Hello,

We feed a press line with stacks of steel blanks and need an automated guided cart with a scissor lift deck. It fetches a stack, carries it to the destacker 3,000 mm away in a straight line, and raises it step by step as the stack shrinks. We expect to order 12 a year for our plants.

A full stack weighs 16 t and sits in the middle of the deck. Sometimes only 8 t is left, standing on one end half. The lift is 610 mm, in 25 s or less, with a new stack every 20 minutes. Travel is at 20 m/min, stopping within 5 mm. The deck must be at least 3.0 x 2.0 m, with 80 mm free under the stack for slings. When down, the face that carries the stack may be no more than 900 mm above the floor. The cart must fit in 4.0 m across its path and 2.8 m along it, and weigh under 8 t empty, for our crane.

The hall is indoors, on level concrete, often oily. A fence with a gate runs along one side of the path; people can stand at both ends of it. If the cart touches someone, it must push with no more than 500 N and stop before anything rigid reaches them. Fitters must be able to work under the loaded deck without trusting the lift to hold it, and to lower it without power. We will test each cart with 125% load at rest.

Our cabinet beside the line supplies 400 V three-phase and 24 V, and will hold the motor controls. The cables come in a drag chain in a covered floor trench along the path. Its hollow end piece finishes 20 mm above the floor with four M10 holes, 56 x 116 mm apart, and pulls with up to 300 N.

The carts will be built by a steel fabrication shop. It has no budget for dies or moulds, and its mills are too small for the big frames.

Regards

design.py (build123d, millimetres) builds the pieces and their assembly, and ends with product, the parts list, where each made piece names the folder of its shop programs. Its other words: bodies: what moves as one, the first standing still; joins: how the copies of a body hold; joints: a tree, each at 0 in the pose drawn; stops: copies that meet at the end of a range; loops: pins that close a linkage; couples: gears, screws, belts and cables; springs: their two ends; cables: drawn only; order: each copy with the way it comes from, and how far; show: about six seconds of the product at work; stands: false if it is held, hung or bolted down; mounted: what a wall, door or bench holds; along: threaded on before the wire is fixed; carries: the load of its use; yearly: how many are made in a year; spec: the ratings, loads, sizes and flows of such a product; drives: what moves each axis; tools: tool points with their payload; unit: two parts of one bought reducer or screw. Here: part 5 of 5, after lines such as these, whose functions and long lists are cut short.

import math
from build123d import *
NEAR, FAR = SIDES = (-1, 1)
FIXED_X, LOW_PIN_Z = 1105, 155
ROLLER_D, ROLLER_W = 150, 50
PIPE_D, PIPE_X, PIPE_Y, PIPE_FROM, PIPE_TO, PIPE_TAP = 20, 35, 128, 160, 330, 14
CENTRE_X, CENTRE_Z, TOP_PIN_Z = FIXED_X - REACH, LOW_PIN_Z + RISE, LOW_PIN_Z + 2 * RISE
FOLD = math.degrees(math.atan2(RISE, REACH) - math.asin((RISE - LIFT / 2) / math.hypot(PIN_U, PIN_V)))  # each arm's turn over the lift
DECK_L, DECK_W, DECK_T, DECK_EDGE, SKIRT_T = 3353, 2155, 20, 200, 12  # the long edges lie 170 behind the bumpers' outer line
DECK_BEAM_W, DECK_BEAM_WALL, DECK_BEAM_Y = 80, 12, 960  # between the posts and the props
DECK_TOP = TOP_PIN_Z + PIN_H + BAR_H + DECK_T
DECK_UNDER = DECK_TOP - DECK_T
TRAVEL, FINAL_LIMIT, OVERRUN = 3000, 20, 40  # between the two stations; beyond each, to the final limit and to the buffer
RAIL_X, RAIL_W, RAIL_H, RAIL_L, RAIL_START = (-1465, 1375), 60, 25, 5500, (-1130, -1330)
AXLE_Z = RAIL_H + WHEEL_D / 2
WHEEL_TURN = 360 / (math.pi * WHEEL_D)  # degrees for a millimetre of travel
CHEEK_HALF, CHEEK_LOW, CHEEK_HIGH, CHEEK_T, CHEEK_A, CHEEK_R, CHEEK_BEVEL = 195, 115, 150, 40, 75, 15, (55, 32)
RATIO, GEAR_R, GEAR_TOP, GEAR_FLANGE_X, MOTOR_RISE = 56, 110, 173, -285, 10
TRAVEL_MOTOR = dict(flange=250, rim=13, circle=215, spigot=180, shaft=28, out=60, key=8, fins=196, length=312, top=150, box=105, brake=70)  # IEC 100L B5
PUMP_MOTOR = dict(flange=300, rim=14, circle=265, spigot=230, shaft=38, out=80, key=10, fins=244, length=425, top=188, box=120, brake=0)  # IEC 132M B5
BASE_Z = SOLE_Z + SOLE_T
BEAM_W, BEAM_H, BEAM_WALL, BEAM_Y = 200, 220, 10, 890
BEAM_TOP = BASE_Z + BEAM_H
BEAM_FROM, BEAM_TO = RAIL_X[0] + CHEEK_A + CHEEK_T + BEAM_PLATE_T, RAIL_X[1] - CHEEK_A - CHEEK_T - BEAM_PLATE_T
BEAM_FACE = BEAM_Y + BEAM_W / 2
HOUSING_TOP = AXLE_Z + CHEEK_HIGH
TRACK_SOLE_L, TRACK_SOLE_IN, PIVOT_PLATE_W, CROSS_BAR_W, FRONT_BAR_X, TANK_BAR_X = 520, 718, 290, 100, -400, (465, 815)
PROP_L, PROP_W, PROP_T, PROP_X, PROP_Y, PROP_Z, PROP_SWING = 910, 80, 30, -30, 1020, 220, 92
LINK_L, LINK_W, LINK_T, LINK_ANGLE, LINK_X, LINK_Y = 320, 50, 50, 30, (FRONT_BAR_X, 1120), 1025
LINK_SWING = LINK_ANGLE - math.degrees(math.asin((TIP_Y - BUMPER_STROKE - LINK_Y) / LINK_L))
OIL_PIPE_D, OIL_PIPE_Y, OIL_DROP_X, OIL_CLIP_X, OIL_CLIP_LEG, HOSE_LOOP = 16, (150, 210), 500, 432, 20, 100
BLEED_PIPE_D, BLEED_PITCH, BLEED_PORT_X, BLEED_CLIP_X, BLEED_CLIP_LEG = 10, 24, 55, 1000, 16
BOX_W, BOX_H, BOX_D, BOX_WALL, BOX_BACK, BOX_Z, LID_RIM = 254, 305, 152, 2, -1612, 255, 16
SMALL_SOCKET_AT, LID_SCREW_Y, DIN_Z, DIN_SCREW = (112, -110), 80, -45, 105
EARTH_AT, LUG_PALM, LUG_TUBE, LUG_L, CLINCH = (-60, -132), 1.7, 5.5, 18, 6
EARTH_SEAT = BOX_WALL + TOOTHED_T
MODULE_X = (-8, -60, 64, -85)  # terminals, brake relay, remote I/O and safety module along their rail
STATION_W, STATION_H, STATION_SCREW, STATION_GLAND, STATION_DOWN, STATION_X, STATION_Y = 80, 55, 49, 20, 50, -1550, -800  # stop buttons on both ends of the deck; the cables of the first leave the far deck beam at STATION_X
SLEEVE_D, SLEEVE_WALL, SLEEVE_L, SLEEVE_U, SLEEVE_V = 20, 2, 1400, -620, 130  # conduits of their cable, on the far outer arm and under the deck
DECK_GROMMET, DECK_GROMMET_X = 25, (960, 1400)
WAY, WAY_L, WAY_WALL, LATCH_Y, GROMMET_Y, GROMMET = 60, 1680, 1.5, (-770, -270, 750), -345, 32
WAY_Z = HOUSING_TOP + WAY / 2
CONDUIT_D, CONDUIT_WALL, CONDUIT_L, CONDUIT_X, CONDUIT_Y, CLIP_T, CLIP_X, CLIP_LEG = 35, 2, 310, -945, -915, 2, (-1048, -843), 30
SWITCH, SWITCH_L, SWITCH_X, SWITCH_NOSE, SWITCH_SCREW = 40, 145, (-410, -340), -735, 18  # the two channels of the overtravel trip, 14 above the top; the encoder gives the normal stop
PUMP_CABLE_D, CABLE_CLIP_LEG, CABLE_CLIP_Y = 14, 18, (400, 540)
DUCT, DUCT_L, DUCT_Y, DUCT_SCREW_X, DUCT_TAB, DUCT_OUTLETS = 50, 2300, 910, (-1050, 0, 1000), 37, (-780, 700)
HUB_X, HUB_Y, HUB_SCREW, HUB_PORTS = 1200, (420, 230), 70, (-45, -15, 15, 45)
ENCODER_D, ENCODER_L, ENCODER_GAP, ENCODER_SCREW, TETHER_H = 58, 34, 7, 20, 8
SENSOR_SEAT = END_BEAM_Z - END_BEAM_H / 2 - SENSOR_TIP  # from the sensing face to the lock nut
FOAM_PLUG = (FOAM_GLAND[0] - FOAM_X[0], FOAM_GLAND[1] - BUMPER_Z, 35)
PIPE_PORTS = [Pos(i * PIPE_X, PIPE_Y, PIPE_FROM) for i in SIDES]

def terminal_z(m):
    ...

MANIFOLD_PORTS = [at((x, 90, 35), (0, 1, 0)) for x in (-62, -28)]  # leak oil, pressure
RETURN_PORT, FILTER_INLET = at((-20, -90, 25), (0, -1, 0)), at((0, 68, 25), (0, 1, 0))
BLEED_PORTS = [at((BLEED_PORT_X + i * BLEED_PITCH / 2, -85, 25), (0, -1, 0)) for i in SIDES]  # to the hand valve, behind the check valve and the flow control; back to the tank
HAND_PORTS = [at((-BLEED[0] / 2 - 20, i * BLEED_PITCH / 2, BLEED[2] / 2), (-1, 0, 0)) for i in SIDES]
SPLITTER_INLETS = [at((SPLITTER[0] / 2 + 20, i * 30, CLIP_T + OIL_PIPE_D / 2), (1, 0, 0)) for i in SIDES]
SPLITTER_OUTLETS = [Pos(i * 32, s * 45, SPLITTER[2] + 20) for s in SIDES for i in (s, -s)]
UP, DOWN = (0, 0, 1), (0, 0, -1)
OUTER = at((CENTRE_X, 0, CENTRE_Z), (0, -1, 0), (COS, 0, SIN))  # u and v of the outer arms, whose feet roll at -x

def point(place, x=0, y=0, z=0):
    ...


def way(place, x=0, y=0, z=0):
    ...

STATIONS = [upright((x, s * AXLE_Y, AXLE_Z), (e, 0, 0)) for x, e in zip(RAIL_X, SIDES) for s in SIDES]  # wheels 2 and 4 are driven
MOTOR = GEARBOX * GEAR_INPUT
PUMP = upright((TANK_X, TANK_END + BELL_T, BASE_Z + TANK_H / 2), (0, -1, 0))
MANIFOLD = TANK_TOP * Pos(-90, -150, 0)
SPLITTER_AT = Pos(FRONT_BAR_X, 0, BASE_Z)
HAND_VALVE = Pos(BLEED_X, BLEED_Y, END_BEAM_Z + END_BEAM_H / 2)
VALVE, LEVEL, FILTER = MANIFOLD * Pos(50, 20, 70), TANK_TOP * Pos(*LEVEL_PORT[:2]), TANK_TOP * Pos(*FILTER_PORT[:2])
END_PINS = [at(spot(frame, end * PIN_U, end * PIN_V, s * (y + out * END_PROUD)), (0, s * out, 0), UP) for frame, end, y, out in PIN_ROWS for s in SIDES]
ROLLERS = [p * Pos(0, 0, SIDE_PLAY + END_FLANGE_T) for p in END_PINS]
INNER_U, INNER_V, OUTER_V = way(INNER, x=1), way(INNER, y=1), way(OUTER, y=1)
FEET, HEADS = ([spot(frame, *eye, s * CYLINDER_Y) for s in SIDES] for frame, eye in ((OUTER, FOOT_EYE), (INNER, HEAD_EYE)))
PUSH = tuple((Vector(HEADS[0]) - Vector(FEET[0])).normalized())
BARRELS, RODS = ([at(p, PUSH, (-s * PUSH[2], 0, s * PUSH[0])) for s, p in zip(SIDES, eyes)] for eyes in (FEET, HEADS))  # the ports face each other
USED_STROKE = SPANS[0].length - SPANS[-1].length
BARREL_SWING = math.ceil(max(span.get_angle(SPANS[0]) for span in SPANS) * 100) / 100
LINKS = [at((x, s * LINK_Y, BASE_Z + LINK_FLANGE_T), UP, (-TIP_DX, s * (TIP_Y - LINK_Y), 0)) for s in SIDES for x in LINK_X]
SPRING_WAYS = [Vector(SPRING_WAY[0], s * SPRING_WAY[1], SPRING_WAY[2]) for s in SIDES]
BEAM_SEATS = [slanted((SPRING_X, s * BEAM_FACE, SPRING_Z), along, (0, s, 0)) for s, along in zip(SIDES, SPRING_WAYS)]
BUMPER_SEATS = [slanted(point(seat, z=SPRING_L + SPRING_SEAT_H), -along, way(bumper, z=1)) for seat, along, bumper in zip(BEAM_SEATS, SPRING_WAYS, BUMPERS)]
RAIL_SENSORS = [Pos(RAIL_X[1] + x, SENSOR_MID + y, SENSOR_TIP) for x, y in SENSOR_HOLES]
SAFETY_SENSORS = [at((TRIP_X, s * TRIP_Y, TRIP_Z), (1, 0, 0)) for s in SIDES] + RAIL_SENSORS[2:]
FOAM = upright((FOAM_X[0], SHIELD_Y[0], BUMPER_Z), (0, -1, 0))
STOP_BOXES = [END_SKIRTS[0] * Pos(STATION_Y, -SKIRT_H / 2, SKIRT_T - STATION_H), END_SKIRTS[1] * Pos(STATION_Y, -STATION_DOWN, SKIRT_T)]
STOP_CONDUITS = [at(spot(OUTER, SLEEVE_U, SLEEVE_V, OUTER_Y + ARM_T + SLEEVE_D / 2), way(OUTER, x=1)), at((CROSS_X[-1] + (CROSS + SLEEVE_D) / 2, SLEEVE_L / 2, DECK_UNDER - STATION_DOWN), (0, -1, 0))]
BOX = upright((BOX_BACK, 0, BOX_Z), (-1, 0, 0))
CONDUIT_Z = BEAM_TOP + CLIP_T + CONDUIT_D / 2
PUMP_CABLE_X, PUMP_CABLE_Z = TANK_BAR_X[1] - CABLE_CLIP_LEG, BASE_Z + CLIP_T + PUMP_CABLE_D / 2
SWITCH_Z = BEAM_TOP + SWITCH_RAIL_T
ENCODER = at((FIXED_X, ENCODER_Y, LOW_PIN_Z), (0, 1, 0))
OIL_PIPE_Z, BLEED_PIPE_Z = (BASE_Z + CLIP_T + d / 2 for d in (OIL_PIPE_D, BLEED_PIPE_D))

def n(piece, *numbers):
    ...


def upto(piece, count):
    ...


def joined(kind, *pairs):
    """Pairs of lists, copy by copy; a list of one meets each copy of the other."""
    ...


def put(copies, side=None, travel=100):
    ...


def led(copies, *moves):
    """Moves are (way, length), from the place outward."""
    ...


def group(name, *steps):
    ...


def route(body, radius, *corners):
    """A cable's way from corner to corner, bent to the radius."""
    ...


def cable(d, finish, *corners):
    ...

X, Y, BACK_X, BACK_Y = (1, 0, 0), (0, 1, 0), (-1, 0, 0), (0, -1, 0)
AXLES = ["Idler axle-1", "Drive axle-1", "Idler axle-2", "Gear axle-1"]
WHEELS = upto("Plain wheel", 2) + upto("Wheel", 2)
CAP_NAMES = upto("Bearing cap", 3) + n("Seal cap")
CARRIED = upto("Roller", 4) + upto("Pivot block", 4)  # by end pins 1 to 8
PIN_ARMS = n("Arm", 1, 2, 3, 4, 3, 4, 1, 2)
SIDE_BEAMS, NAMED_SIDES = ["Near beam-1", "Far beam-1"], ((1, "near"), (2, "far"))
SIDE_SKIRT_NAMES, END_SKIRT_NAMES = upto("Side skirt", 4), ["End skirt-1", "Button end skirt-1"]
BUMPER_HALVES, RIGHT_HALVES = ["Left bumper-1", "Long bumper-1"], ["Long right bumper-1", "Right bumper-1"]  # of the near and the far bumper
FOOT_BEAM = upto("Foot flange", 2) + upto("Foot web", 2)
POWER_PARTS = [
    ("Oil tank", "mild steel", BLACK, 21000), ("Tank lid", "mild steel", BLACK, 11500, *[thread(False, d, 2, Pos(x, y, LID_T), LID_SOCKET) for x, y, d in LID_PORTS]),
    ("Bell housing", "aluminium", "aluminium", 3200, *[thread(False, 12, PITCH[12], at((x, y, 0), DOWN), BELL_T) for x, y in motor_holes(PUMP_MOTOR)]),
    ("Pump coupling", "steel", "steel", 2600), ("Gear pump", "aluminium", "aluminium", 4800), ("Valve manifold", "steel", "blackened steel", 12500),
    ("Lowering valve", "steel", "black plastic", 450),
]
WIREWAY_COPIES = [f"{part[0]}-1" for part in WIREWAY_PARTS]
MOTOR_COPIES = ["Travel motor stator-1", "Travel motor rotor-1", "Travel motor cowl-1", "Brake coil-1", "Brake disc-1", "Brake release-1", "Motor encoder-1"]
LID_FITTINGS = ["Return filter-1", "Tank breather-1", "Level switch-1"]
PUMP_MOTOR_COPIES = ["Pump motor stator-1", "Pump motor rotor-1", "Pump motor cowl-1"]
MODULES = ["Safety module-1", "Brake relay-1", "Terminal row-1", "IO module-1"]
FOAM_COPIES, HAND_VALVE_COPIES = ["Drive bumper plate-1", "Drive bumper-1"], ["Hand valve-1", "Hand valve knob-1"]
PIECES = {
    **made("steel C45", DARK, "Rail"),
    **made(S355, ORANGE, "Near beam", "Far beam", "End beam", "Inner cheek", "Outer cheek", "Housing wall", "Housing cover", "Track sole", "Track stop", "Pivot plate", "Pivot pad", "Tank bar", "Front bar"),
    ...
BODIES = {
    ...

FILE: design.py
    **{f"roller {k}": [f"Roller-{k}", f"End bush-{k}"] for k in (1, 2, 3, 4)},
    "near barrel": n("Cylinder barrel", 1) + n("Cylinder pipe", 1, 2), "near rod": n("Cylinder rod", 1),
    "far barrel": n("Cylinder barrel", 2) + n("Cylinder pipe", 3, 4), "far rod": n("Cylinder rod", 2),
}

JOINS = [
    # MAG fillet welds. Foot beam, deck plates and bosses are welded in their grooves; the long skirts and the bumper halves are butt welded from both sides and ground flush
    *joined("weld", *[([rail], upto("Rail tie", 3)) for rail in upto("Rail", 2)], (n("Rail tie", 2, 3), upto("End stop", 2)), (n("Limit strip"), n("Rail", 2) + upto("Rail cam", 2)),
            (SIDE_BEAMS, upto("Track sole", 2)), *[(SIDE_BEAMS, [bar]) for bar in ("Pivot plate-1", "Front bar-1", "Tank bar-1", "Tank bar-2")], (SIDE_BEAMS * 2, upto("Beam plate", 4)),
            (upto("Beam plate", 4), upto("Inner cheek", 4)), (n("Guide tube"), n("Beam plate", 2, 4)), (n("Far beam"), n("Stop dog")), (n("Pivot plate"), upto("Pivot pad", 2)), (SIDE_BEAMS * 2, n("Beam lug", 1, 3, 2, 4)),
            *[(SIDE_BEAMS, upto(piece, 2)) for piece in ("Prop clevis", "Prop rest", "Spring seat")], (n("Sensor plate"), upto("Sensor guard", 3)),
            *[(upto(cheek, 4), upto("Housing cover", 4)) for cheek in ("Inner cheek", "Outer cheek")], (n("End beam", 1, 1, 2, 2), upto("Housing wall", 4)),
            *[(upto(plate, 4) * 2, upto("Housing wall", 8)) for plate in ("Inner cheek", "Outer cheek", "Housing cover")],
            (n("Track sole", 1, 1, 2, 2), upto("Track stop", 4)), (SIDE_BEAMS, upto("Front post", 2)), (n("Housing cover", 3, 4), upto("Rear post", 2)), (upto("Front post", 2) + upto("Rear post", 2), upto("Post cap", 4)),
            (n("End beam"), upto("Box strut", 2)), (n("Box plate"), upto("Box strut", 2) + n("Cable neck")), (n("Tow tube"), ["Tow pad-1", "Chain anchor-1"]), (n("End beam", 2), ["Torque pad-1", "Sensor plate-1"]),
            (BUMPER_HALVES, RIGHT_HALVES), *[(["Left bumper-1", "Long right bumper-1", "Right bumper-1", "Long bumper-1"], upto(piece, 4)) for piece in ("Bumper bracket", "Bumper lug")],
            *[(["Long right bumper-1", "Long bumper-1"], pair) for pair in (n("Spring seat", 3, 4), upto("Trip finger", 2))], (upto("Trip finger", 2), upto("Trip pad", 2)),
            (upto("Guard rail", 2), upto("Guard brace", 2)), (upto("Guard rail", 2), upto("Guard strut", 2)), (upto("Guard pad", 4), upto("Guard brace", 2) + upto("Guard strut", 2)),
            (PIN_ARMS, upto("End boss", 8)), (n("Arm", 1, 2), upto("Centre boss", 2)), (n("Arm", 3, 4), upto("Centre hub", 2)), *[(n("Arm", 1, 2), [member]) for member in FOOT_BEAM + n("Outer tube")],
            *[(upto("Foot web", 2), [flange]) for flange in upto("Foot flange", 2)],
            *[(n("Arm", 3, 4), [member]) for member in ("Inner tube-1", "Box top-1", "Box bottom-1", "Box web-1", "Box web-2")], *[(upto("Box web", 2), [plate]) for plate in ("Box top-1", "Box bottom-1")],
            *[(upto("Box diaphragm", 2), other) for other in (upto("Centre hub", 2), n("Box web", 1), n("Box web", 2), n("Box bottom"))], (["Arm-2", "Cross beam-6"], upto("Stop conduit", 2)),
            *[([plate], upto("Foot lug", 4)) for plate in ("Foot flange-1", "Foot web-2")], *[([plate], upto("Head lug", 4)) for plate in ("Box web-2", "Box top-1", "Box bottom-1")], (n("Arm"), n("Switch flag")),
            (n("Deck middle"), upto("Deck end", 2) + upto("Deck beam", 2) + n("Cross beam", 2, 3, 4) + SIDE_SKIRT_NAMES + upto("Prop pocket", 2)), (n("Deck end", 1, 2, 1, 2), SIDE_SKIRT_NAMES), (upto("Deck end", 2), END_SKIRT_NAMES), (n("Deck end"), n("Button plate")),
            (n("Deck end", 1, 2, 2), n("Cross beam", 1, 5, 6)), (SIDE_SKIRT_NAMES[::2], SIDE_SKIRT_NAMES[1::2]), (END_SKIRT_NAMES * 2, SIDE_SKIRT_NAMES), (upto("Deck beam", 2), upto("Prop pocket", 2)),
            *[([beam], upto("Cross beam", 6) + upto("Deck end", 2) + END_SKIRT_NAMES) for beam in upto("Deck beam", 2)],
            *[(upto("Track bar", 2), [c]) for c in ("Cross beam-1", "Cross beam-2", "Deck end-1")], *[(upto("Pivot bar", 2), [c]) for c in ("Cross beam-5", "Cross beam-6", "Deck end-2")],
            (n("Cross beam", 1, 1, 6, 6), upto("Rest pad", 4))),
    *joined("press", (AXLES, WHEELS), (AXLES * 2, upto("Bearing inner ring", 8)), (n("Seal cap"), n("Shaft seal")), (n("Conduit"), upto("Conduit bush", 2)),
            (CARRIED, upto("End bush", 8)), (upto("Centre boss", 2), upto("Centre bush", 2)), (n("Stop conduit", 1, 1, 2, 2), upto("Stop conduit bush", 4)), (n("Deck beam", 2), upto("Deck grommet", 3)),
            (n("Pivot plate") * 4 + n("Pivot bar", 1, 1, 2, 2), upto("Block dowel", 8)), (sorted(upto("Pivot block", 4) * 2), upto("Block dowel", 8)), (n("Pivot pad", 1, 1, 2, 2), upto("Block dowel", 4)),
            (n("Tow tube"), n("Tow tube bush")), (sorted(upto("Bumper link", 4) * 4), upto("Link bush", 16)), (upto("Prop clevis", 2), upto("Prop pin", 2))),
    *joined("snap", (n("Drive axle"), n("Circlip"))),
    *joined("glue", (upto("End stop", 2), upto("End buffer", 2)), (n("Gear axle"), n("Shaft pad")), (n("Drive bumper plate"), n("Drive bumper"))),  # the foam comes bonded to its plate
    *joined("clamp", (n("Conduit"), upto("Conduit clip", 2)), (n("DIN rail"), MODULES)),
    *joined("rests", (n("Deck middle"), upto("Dunnage", 2))),
]


def hinge(name, on, moves, where, axis, span=None):
    return {"name": name, "type": "hinge", "on": on, "moves": moves, "at": where, "axis": axis, **({"range": span} if span else {})}


JOINTS = [
    {"name": "travel", "type": "slide", "on": "rails", "moves": "base", "at": (sum(RAIL_X) / 2, 0, AXLE_Z), "axis": Y, "range": [-OVERRUN, TRAVEL + OVERRUN], "lifts_off": True},
    *[hinge(body, "base", body, point(STATIONS[k]), BACK_X) for body, k in (("front idler", 0), ("rear idler", 2), ("drive axle", 3))],
    hinge("motor rotor", "base", "motor rotor", point(MOTOR), Y),
    hinge("base pivot", "base", "inner arms", (FIXED_X, 0, LOW_PIN_Z), Y, [-FOLD, 0]),
    hinge("centre pivot", "inner arms", "outer arms", (CENTRE_X, 0, CENTRE_Z), BACK_Y, [-2 * FOLD, 0]),
    hinge("deck pivot", "outer arms", "deck", (FIXED_X, 0, TOP_PIN_Z), Y, [-FOLD, 0]),
    *[hinge(f"roller {k}", arms, f"roller {k}", point(ROLLERS[k - 1], z=ROLLER_W / 2), Y) for k, arms in enumerate(("outer arms",) * 2 + ("inner arms",) * 2, 1)],
    *[hinge(f"{side} barrel", "outer arms", f"{side} barrel", foot, BACK_Y, [0, BARREL_SWING]) for side, foot in zip(("near", "far"), FEET)],
    *[{"name": name, "type": "slide", "on": f"{side} barrel", "moves": f"{side} rod", "at": head, "axis": PUSH, "range": [-USED_STROKE, 0]} for name, side, head in zip(("lift", "far lift"), ("near", "far"), HEADS)],
    *[hinge(f"link {k}", "base", f"link {k}", point(link, z=LINK_T / 2), UP if k > 2 else DOWN, [0, LINK_SWING]) for k, link in enumerate(LINKS, 1)],
    *[hinge(f"{side} bumper", f"link {2 * k - 1}", f"{side} bumper", point(LINKS[2 * k - 2], LINK_L, 0, LINK_T / 2), DOWN if k > 1 else UP, [0, LINK_SWING]) for k, side in NAMED_SIDES],
    *[hinge(f"{side} prop", "base", f"{side} prop", (PROP_X, s * PROP_Y, PROP_Z), BACK_Y, [0, PROP_SWING]) for s, (_, side) in zip(SIDES, NAMED_SIDES)],
]


def wheel_steps(k):
    """The set is pressed together on the bench, each bearing by its inner ring, and lifted into the cheeks."""
    out, back = way(STATIONS[k - 1], z=1), way(STATIONS[k - 1], z=-1)
    return [
        group(f"wheel set {k}",
              put([AXLES[k - 1]]), *[put(n("Shaft pad"), back)] * (k == 4), put([f"Wheel key-{k}"] + n("Gear key") * (k == 4), UP, 30), put([WHEELS[k - 1]], back, 200), put([f"Wheel spacer-{k}"], back, 60),
              put(n("Bearing inner ring", k) + n("Bearing outer ring", k), back, 60), put(n("Bearing inner ring", k + 4) + n("Bearing outer ring", k + 4), out, 300),
              put(n("Inner axle box", k), back, 60), put(n("Outer axle box", k), out, 300)),
        put([f"@wheel set {k}"], DOWN, 300), put(n("Axle box screw", 2 * k - 1, 2 * k, 2 * k + 7, 2 * k + 8), UP),
    ]


def bumper_steps(k, side, out):
    """The links are hung in the bumper's forks. It is pushed on against its spring and screwed to the base, and its rest screws are set to the sensor's gap."""
    links, back = (2 * k - 1, 2 * k), (0, -out[1], 0)
    return [
        put(n("Rest nut", *links), out, 30), put(n("Rest screw", *links), out, 40),
        group(f"{side} bumper",
              put([BUMPER_HALVES[k - 1]]), put([RIGHT_HALVES[k - 1]], (-out[1], 0, 0)),
              put(n("Bumper bracket", *links) + n("Bumper lug", *links) + n("Spring seat", k + 2) + n("Trip finger", k), back), put(n("Trip pad", k), X),
              *[step for j in links for step in (
                  group(f"link {j}", put(n("Bumper link", j)), put(n("Link bush", 4 * j - 3, 4 * j - 1), DOWN, 30), put(n("Link bush", 4 * j - 2, 4 * j), UP, 30)), put([f"@link {j}"], back))],
              put(n("Link screw", *[2 * j for j in links]), DOWN)),
        put(n("Bumper spring", k), tuple(SPRING_WAYS[k - 1]), 40), put([f"@{side} bumper"], out, 400), put(n("Link screw", *[2 * j - 1 for j in links]), UP),
    ]


def end_pin_steps(k):
    """Roller or block, with bush, sleeve and keeper, is held to the boss, and the pin goes in from the arm's other side."""
    out, back = way(END_PINS[k - 1], z=1), way(END_PINS[k - 1], z=-1)
    return [
        group(f"journal {k}", put([CARRIED[k - 1]]), put([f"End bush-{k}"], back, 60), put([f"Pin sleeve-{k}"], out, 60), put([f"Pin keeper-{k}"], out, 20)), put([f"@journal {k}"], out, 60),
        put([f"End pin-{k}"], back, 110), put([f"Pin nipple-{k}"], back, 20), put(n("Keeper screw", 2 * k - 1, 2 * k), back, 140),
    ]


def both(near, far, travel=100, sense=1):
    """The near copies from -y and the far ones from +y; sense -1 brings them from the middle."""
    return [put(near, (0, -sense, 0), travel), put(far, (0, sense, 0), travel)]


def ends(front, rear, travel=100):
    return [put(front, BACK_X, travel), put(rear, X, travel)]


ORDER = [
    put(upto("Rail", 2)), put(upto("Rail tie", 3) + n("Limit strip"), UP), put(upto("End stop", 2) + upto("Rail cam", 2), UP), put(upto("End buffer", 2), UP),
    group("chassis",
          put(["Pivot plate-1", "Front bar-1", *upto("Tank bar", 2), *upto("Track sole", 2)]), put(upto("Track stop", 4) + upto("Pivot pad", 2), UP), put(SIDE_BEAMS, UP, 300), put(n("Stop dog"), DOWN),
          *ends(n("Beam plate", 1, 2), n("Beam plate", 3, 4)), put(n("Guide tube"), X, 2700), *ends(n("Inner cheek", 1, 2), n("Inner cheek", 3, 4)), put(upto("Housing wall", 8), UP, 300), put(upto("End beam", 2), UP, 300),
          *ends(n("Outer cheek", 1, 2), n("Outer cheek", 3, 4)), put(upto("Housing cover", 4), UP),
          put(upto("Front post", 2) + upto("Rear post", 2) + n("Torque pad"), UP), put(upto("Post cap", 4), UP), put(n("Sensor plate"), DOWN), put(upto("Sensor guard", 3), DOWN),
          *both(*[[f"{piece}-{k}" for piece in ("Prop clevis", "Prop rest", "Spring seat")] + n("Beam lug", 2 * k - 1, 2 * k) for k in (1, 2)]),
          put(upto("Box strut", 2), BACK_X), put(n("Box plate"), BACK_X), put(n("Cable neck"), BACK_X, 150),
          *[step for k in (1, 2, 3, 4) for step in wheel_steps(k)], put(n("Line shaft"), BACK_X, 3000), put(n("Shaft disc"), BACK_X, 20), put(n("Circlip"), BACK_X, 20),
          *ends(n("Cap shim", 1, 2), n("Cap shim", 3, 4), 300), *ends(CAP_NAMES[:2], CAP_NAMES[2:], 300), *ends(upto("Cap screw", 8), n("Cap screw", *range(9, 17)), 50), put(n("Shaft seal"), X, 250)),
    put(["@chassis"], UP, 200),
    group("tow arm", put(n("Tow tube")), put(n("Tow pad"), X), put(n("Chain anchor"), DOWN), put(n("Tow tube bush"), UP, 20)), put(["@tow arm"], BACK_X, 20), put(upto("Tow screw", 2), BACK_X, 30),

    put(n("Rubber buffer"), UP), put(["Gearbox case-1", "Gearbox output-1", "Gearbox input-1"], X, 250), put(n("Axle end plate"), X), put(n("Axle screw"), X),
    put(MOTOR_COPIES, BACK_Y), led(upto("Motor screw", 4), (BACK_Y, 470), (X, 300)),
    put(n("Torque arm"), UP), put(upto("Torque arm screw", 4) + n("Rubber buffer", 2), UP), put(n("Buffer tube"), UP), put(n("Buffer plate"), UP), put(n("Buffer screw"), UP),
    put(n("Drive guard"), X, 350), put(upto("Drive guard screw", 4), X, 30), put(FOAM_COPIES, X, 300), put(upto("Drive bumper screw", 3), BACK_Y, 20),
    group("power unit", put([f"{part[0]}-1" for part in POWER_PARTS]), put(LID_FITTINGS, UP, 250), put(PUMP_MOTOR_COPIES, Y), put(upto("Pump motor screw", 4), Y, 30)), put(["@power unit"], UP, 400),
    put(["Oil splitter-1", "Safety sensor-3", *upto("Sensor hub", 2), *upto("Wear strip", 2), *upto("Travel sensor", 2), *upto("Cable clip", 2), *upto("Pipe clip", 2), *upto("Bleed clip", 2)], UP, 300),
    put(upto("Tank screw", 4) + upto("Splitter screw", 2) + upto("Hub screw", 4) + upto("Cable clip screw", 2) + upto("Pipe clip screw", 2) + upto("Strip screw", 4), UP),
    put(HAND_VALVE_COPIES, UP), put(upto("Hand valve screw", 2) + upto("Bleed clip screw", 2), UP),
    put(upto("Safety sensor", 2), X), put(upto("Maintenance prop", 2), UP), *both(n("Prop pin", 1), n("Prop pin", 2), 120),

    led(WIREWAY_COPIES, (X, 30), (UP, 100)), put(upto("Wireway screw", 2), UP, 30), put(n("Cable duct"), UP), put(upto("Duct screw", 3), UP, 30),
    group("junction box",
          put(n("Junction box")), *both(["Control inlet-1", "Bus socket-1"], n("Power inlet"), 60), *both(n("Socket screw", 5, 6, 7, 8), n("Socket screw", 1, 2, 3, 4), 20),
          led(n("Panel nut"), (Y, 50), (BACK_X, 100)),
          group("terminal rail", put(n("DIN rail")), *[put([module], BACK_Y, 240) for module in MODULES]), put(["@terminal rail"], BACK_X, 200), put(upto("Rail screw", 2), BACK_X, 20)),
    put(["@junction box"], BACK_X, 200), put(upto("Box screw", 4), BACK_X, 20), put(n("Toothed washer"), BACK_X, 200), put(n("Earth lug"), BACK_X, 200), put(n("Earth screw"), BACK_X, 200),
    put(n("Box lid"), BACK_X, 40), put(n("Lid screw", 1, 2), DOWN, 20), put(n("Lid screw", 3, 4), UP, 20),
    *[step for k, side in NAMED_SIDES for step in (
        group(f"{side} guard", put(n("Guard rail", k)), put(n("Guard brace", k) + n("Guard strut", k), X), put(n("Guard pad", k, k + 2), X)), put([f"@{side} guard"], BACK_X, 200))],
    put(upto("Pad screw", 8), BACK_X, 40), *bumper_steps(1, "near", BACK_Y), *bumper_steps(2, "far", Y),

    group("scissor",
          put(n("Box bottom")), put(upto("Box web", 2), INNER_V), put(upto("Box diaphragm", 2), INNER_V, 400),
          group("near inner arm", put(n("Arm", 3)), put(n("End boss", 3, 5) + n("Centre hub", 1), BACK_Y, 200)), put(["@near inner arm"], BACK_Y, 200), put(n("Inner tube"), Y),
          group("far inner arm", put(n("Arm", 4)), put(n("End boss", 4, 6) + n("Centre hub", 2), Y, 200)), put(["@far inner arm"], Y, 200),
          put(upto("Head lug", 4), INNER_V, 500), put(n("Box top"), INNER_V, 200),
          group("outer frame",
                put(n("Foot flange") + n("Outer tube")), put(upto("Foot web", 2), OUTER_V), put(n("Foot flange", 2), OUTER_V), put(upto("Foot lug", 4), way(OUTER, 0.6, -0.8)), *both(n("Arm", 1), n("Arm", 2)),
                *both(n("End boss", 1, 7) + n("Centre boss", 1) + n("Switch flag"), n("End boss", 2, 8) + n("Centre boss", 2) + n("Stop conduit")), *both(n("Centre bush", 1), n("Centre bush", 2), 80),
                *[put(n("Stop conduit bush", k), way(OUTER, x=i), 20) for k, i in zip((1, 2), SIDES)]),
          put(["@outer frame"], INNER_U, 2400),
          put(upto("Thrust washer", 2), OUTER_V, 400), *both(n("Centre pin", 1), n("Centre pin", 2), 300), put(upto("Cross bolt", 2), INNER_V, 320), *both(n("Centre nipple", 1), n("Centre nipple", 2), 50),
          *[step for k in range(1, 9) for step in end_pin_steps(k)],
          *[step for k in (1, 2) for step in (
              group(f"cylinder {k}", put(n("Cylinder barrel", k) + n("Cylinder rod", k)), put(n("Cylinder pipe", 2 * k - 1, 2 * k), PUSH, 30)), put([f"@cylinder {k}"], OUTER_V, 600))],
          *[step for k, inward in ((1, Y), (2, BACK_Y)) for first, away in ((k, way(OUTER, y=-1)), (k + 2, INNER_V)) for step in (
              led(n("Cylinder pin", first), (inward, 180), (away, 300)), put(n("Latch plate", first), away, 50), led(n("Latch screw", 2 * first - 1, 2 * first), (inward, 60), (away, 300)))],
          put(["Encoder case-1", "Encoder shaft-1"], Y, 30), put(n("Encoder bracket"), Y, 30), put(upto("Encoder screw", 2), Y, 30)),
    put(["@scissor"], UP, 600), led(n("Block screw", 1, 2), (UP, 300), (BACK_Y, 800)), led(n("Block screw", 3, 4) + upto("Bracket screw", 2), (UP, 300), (Y, 800)),
    led(n("Block dowel", 1, 2), (UP, 300), (BACK_Y, 800)), led(n("Block dowel", 3, 4), (UP, 300), (Y, 800)), put(upto("Retaining bar", 2), UP), put(upto("Bar screw", 4), UP),
    group("conduit", put(n("Conduit")), *ends(n("Conduit clip", 1), n("Conduit clip", 2)), *ends(n("Conduit bush", 1), n("Conduit bush", 2))), put(["@conduit"], UP, 50), put(n("Switch rail"), UP, 50),

    put(upto("Clip screw", 2) + upto("Switch rail screw", 2) + upto("Limit switch", 2), UP, 50), put(upto("Switch screw", 4), UP, 50),

    group("deck",
          put(n("Deck middle")), *ends(n("Deck end", 1), n("Deck end", 2)), put(upto("Cross beam", 6), DOWN, 200), put(upto("Deck beam", 2) + upto("Track bar", 2) + upto("Pivot bar", 2) + upto("Rest pad", 4), DOWN, 200),
          put(upto("Prop pocket", 2) + n("Stop conduit", 2) + n("Button plate"), DOWN, 200), *both(upto("Deck grommet", 3) + n("Stop conduit bush", 4), n("Stop conduit bush", 3), 20),
          put(END_SKIRT_NAMES, DOWN, 200), put(SIDE_SKIRT_NAMES[::2], DOWN, 200), put(SIDE_SKIRT_NAMES[1::2], DOWN, 200),
          put(n("Wear strip", 3, 4), DOWN), put(upto("Load block", 4), UP), put(n("Strip screw", 5, 6, 7, 8) + upto("Load block screw", 8), DOWN),
          *[step for k, out in ((1, BACK_X), (2, X)) for step in (put(n("Stop box", k) + n("Stop button", k), out), put(n("Stop box screw", 2 * k - 1, 2 * k), out, 60))]),
    put(["@deck"], UP, 400),
    *[step for k, inward, outward in ((1, Y, BACK_Y), (2, BACK_Y, Y)) for step in (
        led(n("Block screw", 2 * k + 3, 2 * k + 4), (DOWN, 160), (outward, 800)), led(n("Block dowel", 2 * k + 3, 2 * k + 4), (DOWN, 160), (outward, 800)),
        led(n("Retaining plate", k), (inward, 40), (DOWN, 220), (BACK_X, 1200)), led(n("Plate screw", 3 * k - 2, 3 * k - 1, 3 * k), (inward, 60), (DOWN, 220), (BACK_X, 1200)))],
    put(upto("Dunnage", 2), UP),
]


def boxed(*corners):
    return [point(BOX, *corner) for corner in corners]


def feeder(d, finish, inside, neck, lane, duct, turn_x, *onward):
    """From its terminal in the junction box by neck, wireway and duct to turn_x, and onward. neck, lane and duct count from their middles; a corner without a height keeps that of the duct."""
    x, high, y, low = RAIL_X[0] + lane, WAY_Z + neck[1], DUCT_Y + duct[0], BEAM_TOP + DUCT / 2 + duct[1]
    return cable(d, finish, *boxed(*inside, (-neck[0], high - BOX_Z, inside[-1][2])), (x, neck[0], high), (x, y, high), (BEAM_FROM + 30, y, high),
                 (-DUCT_L / 2 - 50, y, low), (turn_x, y, low), *[(*p, low)[:3] for p in onward])


def switch_lead(x, depth, side):
    """By the wireway's near end and the conduit to a lift switch, inside the sweep of the bumper."""
    lane, y, loop, plug = -10 + 5 * side, CONDUIT_Y + 4.5 * side, CONDUIT_Y - 50 + 5 * side, (x, SWITCH_NOSE - SWITCH_L - 22, SWITCH_Z + SWITCH / 2)
    return cable(8, "#e3c81e rubber", *boxed((MODULE_X[3], 5, depth), (MODULE_X[3], 40, depth), (-5 * side, WAY_Z - BOX_Z + 14, depth)), (RAIL_X[0] + lane, 5 * side, WAY_Z + 14),
                 (RAIL_X[0] + lane, -WAY_L / 2 - 25, WAY_Z + 14), (RAIL_X[0] + lane, y, HOUSING_TOP + 16), (BEAM_FROM + 10, y, HOUSING_TOP + 8), (BEAM_FROM + 90, y, CONDUIT_Z),
                 (CONDUIT_X + CONDUIT_L - 60 + 3 * side, y, CONDUIT_Z), (SWITCH_X[0] - 150 + 3 * side, loop, BEAM_TOP + 4), (x, loop, BEAM_TOP + 4), (x, plug[1] - 14, plug[2]), plug)


def bumper_lead(sensor, s, port):
    """Under the side beam, and over tank bar and pivot plate to the safety sensors' hub."""
    plug, x, inside = point(sensor, z=SENSOR_SEAT + 45), BEAM_TO - PIVOT_PLATE_W - 4, BEAM_Y - BEAM_W / 2
    turn, under, over = plug[0] + 20, BASE_Z - 6, BASE_Z + 10
    return cable(5, BLACK_RUBBER, plug, (turn, *plug[1:]), (turn, s * (BEAM_FACE - 20), under), (turn, s * inside, under), (turn, s * (inside - 50), over), (x, s * (inside - 50), over),
                 (x, port[1], over), (HUB_X - 50, port[1], over), (HUB_X - 50, port[1], 135), (*port[:2], 135), port)


def end_lead(port, z, *outside):
    """From a hub along the end beam's inner wall at the height z, and over that beam to a plug outside it."""
    wall, over, (x, y, _) = RAIL_X[1] - CHEEK_A - 4, OVER_BEAM + 10, outside[0]
    return cable(5, BLACK_RUBBER, port, (*port[:2], z), (wall, port[1], z), (wall, y, z), (wall, y, over), (x, y, over), *outside)


def bleed_pipe(port, inlet):
    """From the manifold down the tank's near end, along the pivot plate and up the end beam to the hand valve."""
    (x, _, top), (_, y, z), wall, over = port, inlet, RAIL_X[1] - CHEEK_A - 15, BASE_Z + 40
    return cable(BLEED_PIPE_D, "zinc steel", port, (x, y, top), (x, y, over), (BLEED_CLIP_X - 140, y, over), (BLEED_CLIP_X - 60, y, BLEED_PIPE_Z), (wall, y, BLEED_PIPE_Z), (wall, y, z), inlet)


def button_drop(side):
    """From the far deck beam's grommet down to the sunk stop button; two cables lie side by side."""
    x, gland = STATION_X + 3 * side, point(STOP_BOXES[0], 3 * side, 0, -SKIRT_T - 10)
    return [(x, DECK_BEAM_Y - 70, DECK_UNDER - STATION_DOWN), (x, *gland[1:]), gland]


def stop_lead():
    """From the duct it loops to the far outer arm, from there to the deck, and runs in the deck's far beam to the first stop button."""
    conduit, x, z = STOP_CONDUITS[0], DECK_GROMMET_X[0], DECK_UNDER - STATION_DOWN
    lead = feeder(6, GREY_RUBBER, [(MODULE_X[3], 5, 42), (MODULE_X[3], 30, 42)], (18, -3), -14, (-2, 13), DUCT_OUTLETS[0], (DUCT_OUTLETS[0], DUCT_Y - 60))
    lead["through"] += [["outer arms", point(conduit, z=along), way(conduit, z=1)] for along in (-30, 0, SLEEVE_L, SLEEVE_L + 15)]
    lead["through"] += [["outer arms", tuple(Vector(point(conduit, z=SLEEVE_L + 65)) + Vector(0, 50, 0)), Y]]
    lead["through"] += route("deck", 20, (x, DECK_BEAM_Y - 65, z), (x, DECK_BEAM_Y, z), (STATION_X - 3, DECK_BEAM_Y, z), *button_drop(-1))
    return lead


def stop_link():
    """On from the first stop button to the second, in series."""
    conduit, x, z = STOP_CONDUITS[1], DECK_GROMMET_X[1], DECK_UNDER - STATION_DOWN
    corners = (*reversed(button_drop(1)), (STATION_X + 3, DECK_BEAM_Y - 12, z), (x, DECK_BEAM_Y - 12, z), (x, DECK_BEAM_Y - 110, z), point(conduit, z=-50),
               (point(conduit)[0], STATION_Y, z), point(STOP_BOXES[1], z=-SKIRT_T - 10))
    return {"d": 6, "finish": GREY_RUBBER, "through": route("deck", 20, *corners)}


def cylinder_hose(body, barrel, port, outlet):
    """Loops from a standpipe toward the middle and down to the splitter."""
    top = barrel * port * Pos(0, 0, PIPE_TO - PIPE_FROM)
    return {"d": 16, "finish": BLACK_RUBBER, "through": [[body, point(top), PUSH], [body, point(top, y=HOSE_LOOP, z=HOSE_LOOP), way(top, y=1)], ["base", point(SPLITTER_AT * outlet), DOWN]]}


BLACK_RUBBER, GREY_RUBBER = "black rubber", "#55585c rubber"
OVER_BEAM = BEAM_TOP + 14
TRAVEL_GLAND, PUMP_GLAND = (point(place, m["box"] / 2 + 20, m["top"] - 26, terminal_z(m)) for place, m in ((MOTOR, TRAVEL_MOTOR), (PUMP, PUMP_MOTOR)))
MOTOR_PLUG = point(MOTOR, 0, ENCODER_D / 2 + 14, -TRAVEL_MOTOR["length"] - TRAVEL_MOTOR["brake"] - ENCODER_L / 2)
ENCODER_PLUG = point(ENCODER, ENCODER_D / 2 + 15, 0, ENCODER_GAP + 15)
HUB_PLUGS, SAFETY_PLUGS = ([(HUB_X, middle + y, BASE_Z + 45) for y in HUB_PORTS] for middle in HUB_Y)
SENSOR_PLUGS = [point(p, z=SENSOR_SEAT + 45) for p in RAIL_SENSORS]
EARTH_OUT = (EARTH_AT[0] + LUG_L, EARTH_AT[1], EARTH_SEAT + LUG_TUBE / 2)
VALVE_PLUG, LEVEL_PLUG = point(VALVE, 0, 47, 35), point(LEVEL, 14, 0, 34)

# Breakers, inverter, pump starter, 24 V supply and safety relay stand in the line's cabinet, whose own stop buttons and light curtain are in the same loop.
# Its drag chain hangs under the chain anchor in the floor trench, below the bumpers. The cables rise through the tow tube and plug into the junction box; neither plug fits the other's inlet.
# Supply rails
#   400 V 3~, 10 A peak, from the 4 kW inverter on a 16 A breaker    power inlet (35 A) pins 1-3, 12 mm cable to terminals 1-3
#   400 V 3~, 18 A peak, from the pump's soft starter and contactor  power inlet pins 4-6, the same cable to terminals 4-6
#   24 V DC, 5 A, fused at 6 A                                       control inlet, 2 pins: remote I/O and safety module; the fieldbus has the small socket below it
#   24 V DC, 3 A, through the safety relay                           control inlet, 2 pins, 9 mm cable to the terminals: brake relay and the I/O's outputs
#   protective earth                                                 power inlet, earth blocks; from them to both motors, and to box and frame on a screw of its own
#   the control inlet also carries both PTC pairs (4 pins), the safety module's five outputs (10), the release key (3) and the motor encoder (8): 29 of 42 pins
# Loads
#   travel motor 6.6 A       inverter                        12 mm screened cable, 4 x 1.5 mm2 and pairs for brake and PTC
#   brake 24 V 1.7 A         brake relay, on I/O output 1    the same cable; the relay's contact is fed by safety output 2
#   motor encoder            the inverter's encoder input    7 mm cable from the control inlet
#   pump motor 18 A          soft starter; 16.5 A at relief  14 mm cable, 4 x 4 mm2 and the PTC's pair
#   lowering valve 1.2 A     I/O output 2                    9 mm trunk, hub 1 port 3
#   travel sensors           I/O inputs 1 and 2              that trunk, hub 1 ports 1 and 2
#   oil level switch         I/O input 3                     that trunk, hub 1 port 4
#   lift encoder             the I/O module's SSI input      7 mm cable
# Stop circuit. Inputs 1 to 6 are live while all is well, so a cut lead or a dead sensor stops the cart: all three fail-safe sensors see steel in service
#   two stop buttons, 2 NC   safety input 1, in series       6 mm cable by the far outer arm and the deck's far beam    opens every output
#   near and far bumper      safety inputs 2 and 3           a second 9 mm trunk, hub 2 ports 2 and 4                   open output 2, and 4 or 5
#   travel's final limit     safety input 4                  that trunk, hub 2 port 1                                   opens output 2, and 4 or 5 for the way that the cart ran
#   lift overtravel          safety input 5, a switch each   two yellow 8 mm leads                                      opens output 3 alone, so the deck can still be lowered
#   drive bumper, 2 NC       safety input 6                  the second trunk, hub 2 port 3                             opens outputs 2 and 4
#   release key, hold to run safety input 7                  on the cabinet                                             closes output 2 again, and the cart creeps at 30 mm/s the way that is still free
#   output 1                 the cabinet's safety relay, which drops inverter, contactor, brake and valve
#   output 2                 the inverter's safe torque off, and the brake's current, cut on the cart
#   output 3                 the pump's contactor
#   outputs 4 and 5          the inverter's safe direction inputs: toward the near end, toward the far end
# Without power, the hand valve on the end beam lowers the deck, and the lever on the motor frees the brake
CABLES = [
    cable(12, BLACK_RUBBER, *boxed((-113, 80, 78), (-78, 80, 78), (-33, 25, 45), (-33, -17, 45))),
    cable(9, GREY_RUBBER, *boxed((113, 64, 78), (80, 64, 78), (22, 25, 45), (22, -17, 45))),
    cable(5, GREY_RUBBER, *boxed((113, 50, 78), (88, 50, 78), (88, 10, 78))),
    cable(4, "#6a2c91 rubber", *boxed((111, -110, 112), (90, -110, 112), (67, -93, 112), (67, -93, 92))),
    cable(6, "red rubber", *boxed((MODULE_X[3], -88, 112), (MODULE_X[3], -88, 135), (-30, -66, 135), (-30, -66, 56))),  # the safety module's supply, outputs and release key
    cable(4, "blue rubber", *boxed((43, -93, 92), (43, -93, 110), (14, -66, 110), (14, -66, 56))),  # the switched supply of the I/O's outputs
    cable(5, "#8fb51e rubber", *boxed(EARTH_OUT, (EARTH_OUT[0] + 15, *EARTH_OUT[1:]), (5, EARTH_AT[1], 30), (5, DIN_Z - 28, 30))),  # earth
    # the brake relay: two cores to its coil; its contact lies between the safety module and the brake's terminal
    *[cable(2.5, finish, *boxed((37, 3 + y, 92), (37, 3 + y, 106), (-60, -12 + y, 106), (-60, -12 + y, 84))) for finish, y in (("blue rubber", 0), ("white rubber", -8))],
    cable(2.5, "blue rubber", *boxed((-60, -78, 84), (-60, -78, 123), (-77, -88, 123), (-77, -88, 112))),
    cable(2.5, "white rubber", *boxed((-60, -70, 84), (-60, -70, 98), (-42, -58, 98), (-42, -58, 56))),
    feeder(PUMP_CABLE_D, BLACK_RUBBER, [(8, -17, 48)], (-8, -10), 19, (1.5, -14), DUCT_OUTLETS[1] + 20, (DUCT_OUTLETS[1] + 20, 770), (DUCT_OUTLETS[1] + 20, 770, 78), (DUCT_OUTLETS[1] + 20, 690, 78),
           (PUMP_CABLE_X, 610, PUMP_CABLE_Z), (PUMP_CABLE_X, PUMP_GLAND[1], PUMP_CABLE_Z), (PUMP_CABLE_X, *PUMP_GLAND[1:]), PUMP_GLAND),
    feeder(12, "#d9701a rubber", [(-8, -17, 48)], (8, -10), 3, (16, -14), 1228,
           (1228, 630), (1330, 550, OVER_BEAM), (1330, TRAVEL_GLAND[1], OVER_BEAM), (1470, TRAVEL_GLAND[1], OVER_BEAM), (1510, *TRAVEL_GLAND[1:]), TRAVEL_GLAND),
    feeder(7, "#2f7d3a rubber", [(113, 84, 70)], (-10, 4), 19, (17, 0), 1230, (1230, 620), (1315, 540), (1315, MOTOR_PLUG[1], OVER_BEAM), (*MOTOR_PLUG[:2], OVER_BEAM), MOTOR_PLUG),
    feeder(7, GREY_RUBBER, [(62, 10, 70), (62, 36, 70)], (0, 4), 9, (-2, 0), 1196, (1196, ENCODER_PLUG[1]), (1196, *ENCODER_PLUG[1:]), ENCODER_PLUG),
    *[feeder(9, BLACK_RUBBER, [(terminal, top, depth), (terminal, 34, depth)], neck, lane, duct, x, (x, 590), (x + 35, 530, BASE_Z + 12), (x + 35, y + 50, BASE_Z + 12), (HUB_X + 16, y + 50, BASE_Z + 12))
      for terminal, top, depth, neck, lane, duct, x, y in ((42, 10, 70, (10, 4), -2, (7.5, 0), 1215, HUB_Y[0]), (MODULE_X[3], 5, 56, (-18, -1), -20, (12, 13), 1228, HUB_Y[1]))],
    switch_lead(SWITCH_X[0], 92, 1), switch_lead(SWITCH_X[1], 103, -1), stop_lead(), stop_link(),
    bumper_lead(SAFETY_SENSORS[0], NEAR, SAFETY_PLUGS[1]), bumper_lead(SAFETY_SENSORS[1], FAR, SAFETY_PLUGS[3]),
    end_lead(HUB_PLUGS[0], 150, SENSOR_PLUGS[0]), end_lead(SAFETY_PLUGS[0], 165, SENSOR_PLUGS[2]), end_lead(HUB_PLUGS[1], 180, SENSOR_PLUGS[1]),
    end_lead(SAFETY_PLUGS[2], 195, point(FOAM * Pos(*FOAM_PLUG), z=40), point(FOAM, *FOAM_PLUG)),
    cable(5, BLACK_RUBBER, HUB_PLUGS[2], (*HUB_PLUGS[2][:2], 140), (1150, 420, 140), (1130, 400, 66), (900, 150, 66), (835, 125, 110), (835, 125, VALVE_PLUG[2]), (VALVE_PLUG[0], 125, VALVE_PLUG[2]), VALVE_PLUG),
    cable(5, BLACK_RUBBER, HUB_PLUGS[3], (*HUB_PLUGS[3][:2], 140), (1150, 450, 140), (1130, 430, 66), (900, 175, 66), (845, 150, 110), (845, 150, LEVEL_PLUG[2]), (845, *LEVEL_PLUG[1:]), LEVEL_PLUG),
    # oil: steel pipes 22 x 1.5 to the filter, 16 x 2 to the splitter, leak and pressure, and 10 x 1.5 to the hand valve and back; two 3/8 inch hoses, good for a radius of 90, to each cylinder
    cable(22, "zinc steel", point(MANIFOLD * RETURN_PORT), point(FILTER * FILTER_INLET)),
    *[cable(OIL_PIPE_D, "zinc steel", point(MANIFOLD * port), point(MANIFOLD * port, z=30), (OIL_DROP_X, y, point(MANIFOLD * port)[2]), (OIL_DROP_X, y, OIL_PIPE_Z), (OIL_CLIP_X - 100, y, OIL_PIPE_Z),
            point(SPLITTER_AT * inlet, z=150), point(SPLITTER_AT * inlet)) for y, port, inlet in zip(OIL_PIPE_Y, MANIFOLD_PORTS, SPLITTER_INLETS)],
    *[bleed_pipe(point(MANIFOLD * port), point(HAND_VALVE * inlet)) for port, inlet in zip(BLEED_PORTS, HAND_PORTS)],
    *[cylinder_hose(f"{side} barrel", barrel, port, SPLITTER_OUTLETS[2 * k + j]) for k, (side, barrel) in enumerate(zip(("near", "far"), BARRELS)) for j, port in enumerate(PIPE_PORTS)],
]

product = {
    "name": "Scissor lift transfer cart, 16 t",
    "yearly": 12,
    "pieces": PIECES,
    "bodies": BODIES,
    "joins": JOINS,
    "joints": JOINTS,
    "stops": [
        *[{"joint": "travel", "at": end, "between": ["Stop dog-1", f"End buffer-{k}"]} for k, end in ((1, -OVERRUN), (2, TRAVEL + OVERRUN))],
        {"joint": "lift", "at": -USED_STROKE, "between": ["Rest pad-1", "Post cap-1"]},
        *[{"joint": f"link {k}", "at": 0, "between": [f"Bumper link-{k}", f"Rest screw-{k}"]} for k in (1, 3)],
        *[{"joint": f"link {k}", "at": LINK_SWING, "between": [f"Bumper bracket-{k}", beam]} for k, beam in zip((1, 3), SIDE_BEAMS)],
        *[{"joint": f"{side} prop", "at": end, "between": [f"Maintenance prop-{k}", f"{piece}-{k}"]} for k, side in NAMED_SIDES for end, piece in ((0, "Prop rest"), (PROP_SWING, "Prop pocket"))],
    ],
    "loops": [
        {"between": ["base", "roller 1"], "type": "slot", "along": X, "at": point(ROLLERS[0], z=ROLLER_W / 2), "axis": Y},
        {"between": ["deck", "inner arms"], "type": "slot", "along": X, "at": point(ROLLERS[2], z=ROLLER_W / 2), "axis": Y},
        *[{"between": [f"{side} rod", "inner arms"], "at": head, "axis": Y} for side, head in zip(("near", "far"), HEADS)],
        *[{"between": [f"link {2 * k}", f"{side} bumper"], "at": point(LINKS[2 * k - 1], LINK_L, 0, LINK_T / 2), "axis": UP} for k, side in NAMED_SIDES],
    ],
    "springs": [{"copy": f"Bumper spring-{k}", "from": ["base", point(BEAM_SEATS[k - 1])], "to": [f"{side} bumper", point(BUMPER_SEATS[k - 1])]} for k, side in NAMED_SIDES],
    "couples": [
        # the cart's weight presses the wheels on the rails
        *[{"follows": body, "drive": "travel", "friction": True, "ratio": WHEEL_TURN, "between": [wheel, rail]} for body, wheel, rail in (("front idler", "Plain wheel-1", "Rail-1"), ("rear idler", "Wheel-1", "Rail-2"), ("drive axle", "Wheel-2", "Rail-2"))],
        {"follows": "motor rotor", "drive": "drive axle", "ratio": RATIO, "between": ["Gearbox input-1", "Gearbox output-1"], "unit": True},
    ],
    "drives": [
        # 20 N m x 56 x 0.94 on wheels of 250; half as much again from the inverter
        {"joint": "travel", "by": ["Travel motor stator-1", "Travel motor rotor-1"], "rated": 8400, "peak": 12600, "speed": 333, "brake": True},
        *[{"joint": joint, "by": [f"Cylinder barrel-{k}", f"Cylinder rod-{k}"], "rated": 300000, "peak": 312000, "speed": 11, "brake": True} for k, joint in ((1, "lift"), (2, "far lift"))],
    ],
    "tools": [{"on": "Deck middle-1", "at": (0, 0, DECK_TOP), "payload_kg": 16000}],
    "cables": CABLES,
    "order": ORDER,
    "show": [
        {"move": {"lift": -USED_STROKE}, "seconds": 1.2},
        {"move": {"travel": TRAVEL}, "seconds": 1.5},
        {"move": {"lift": -USED_STROKE / 2}, "seconds": 0.6},
        {"move": {"lift": 0}, "seconds": 0.6},
        {"move": {"lift": -USED_STROKE}, "seconds": 0.8},
        {"move": {"travel": 0}, "seconds": 1.5},
        {"move": {"lift": 0}, "seconds": 1},
    ],
    "carries": [{"on": ["Deck middle-1", "Deck end-1", "Deck end-2"], "newtons": 157000}],
    "stands": False,
    "mounted": upto("Rail", 2),
    "spec": {"grams": 7000000, "volts": 400, "watts": 12200},
}
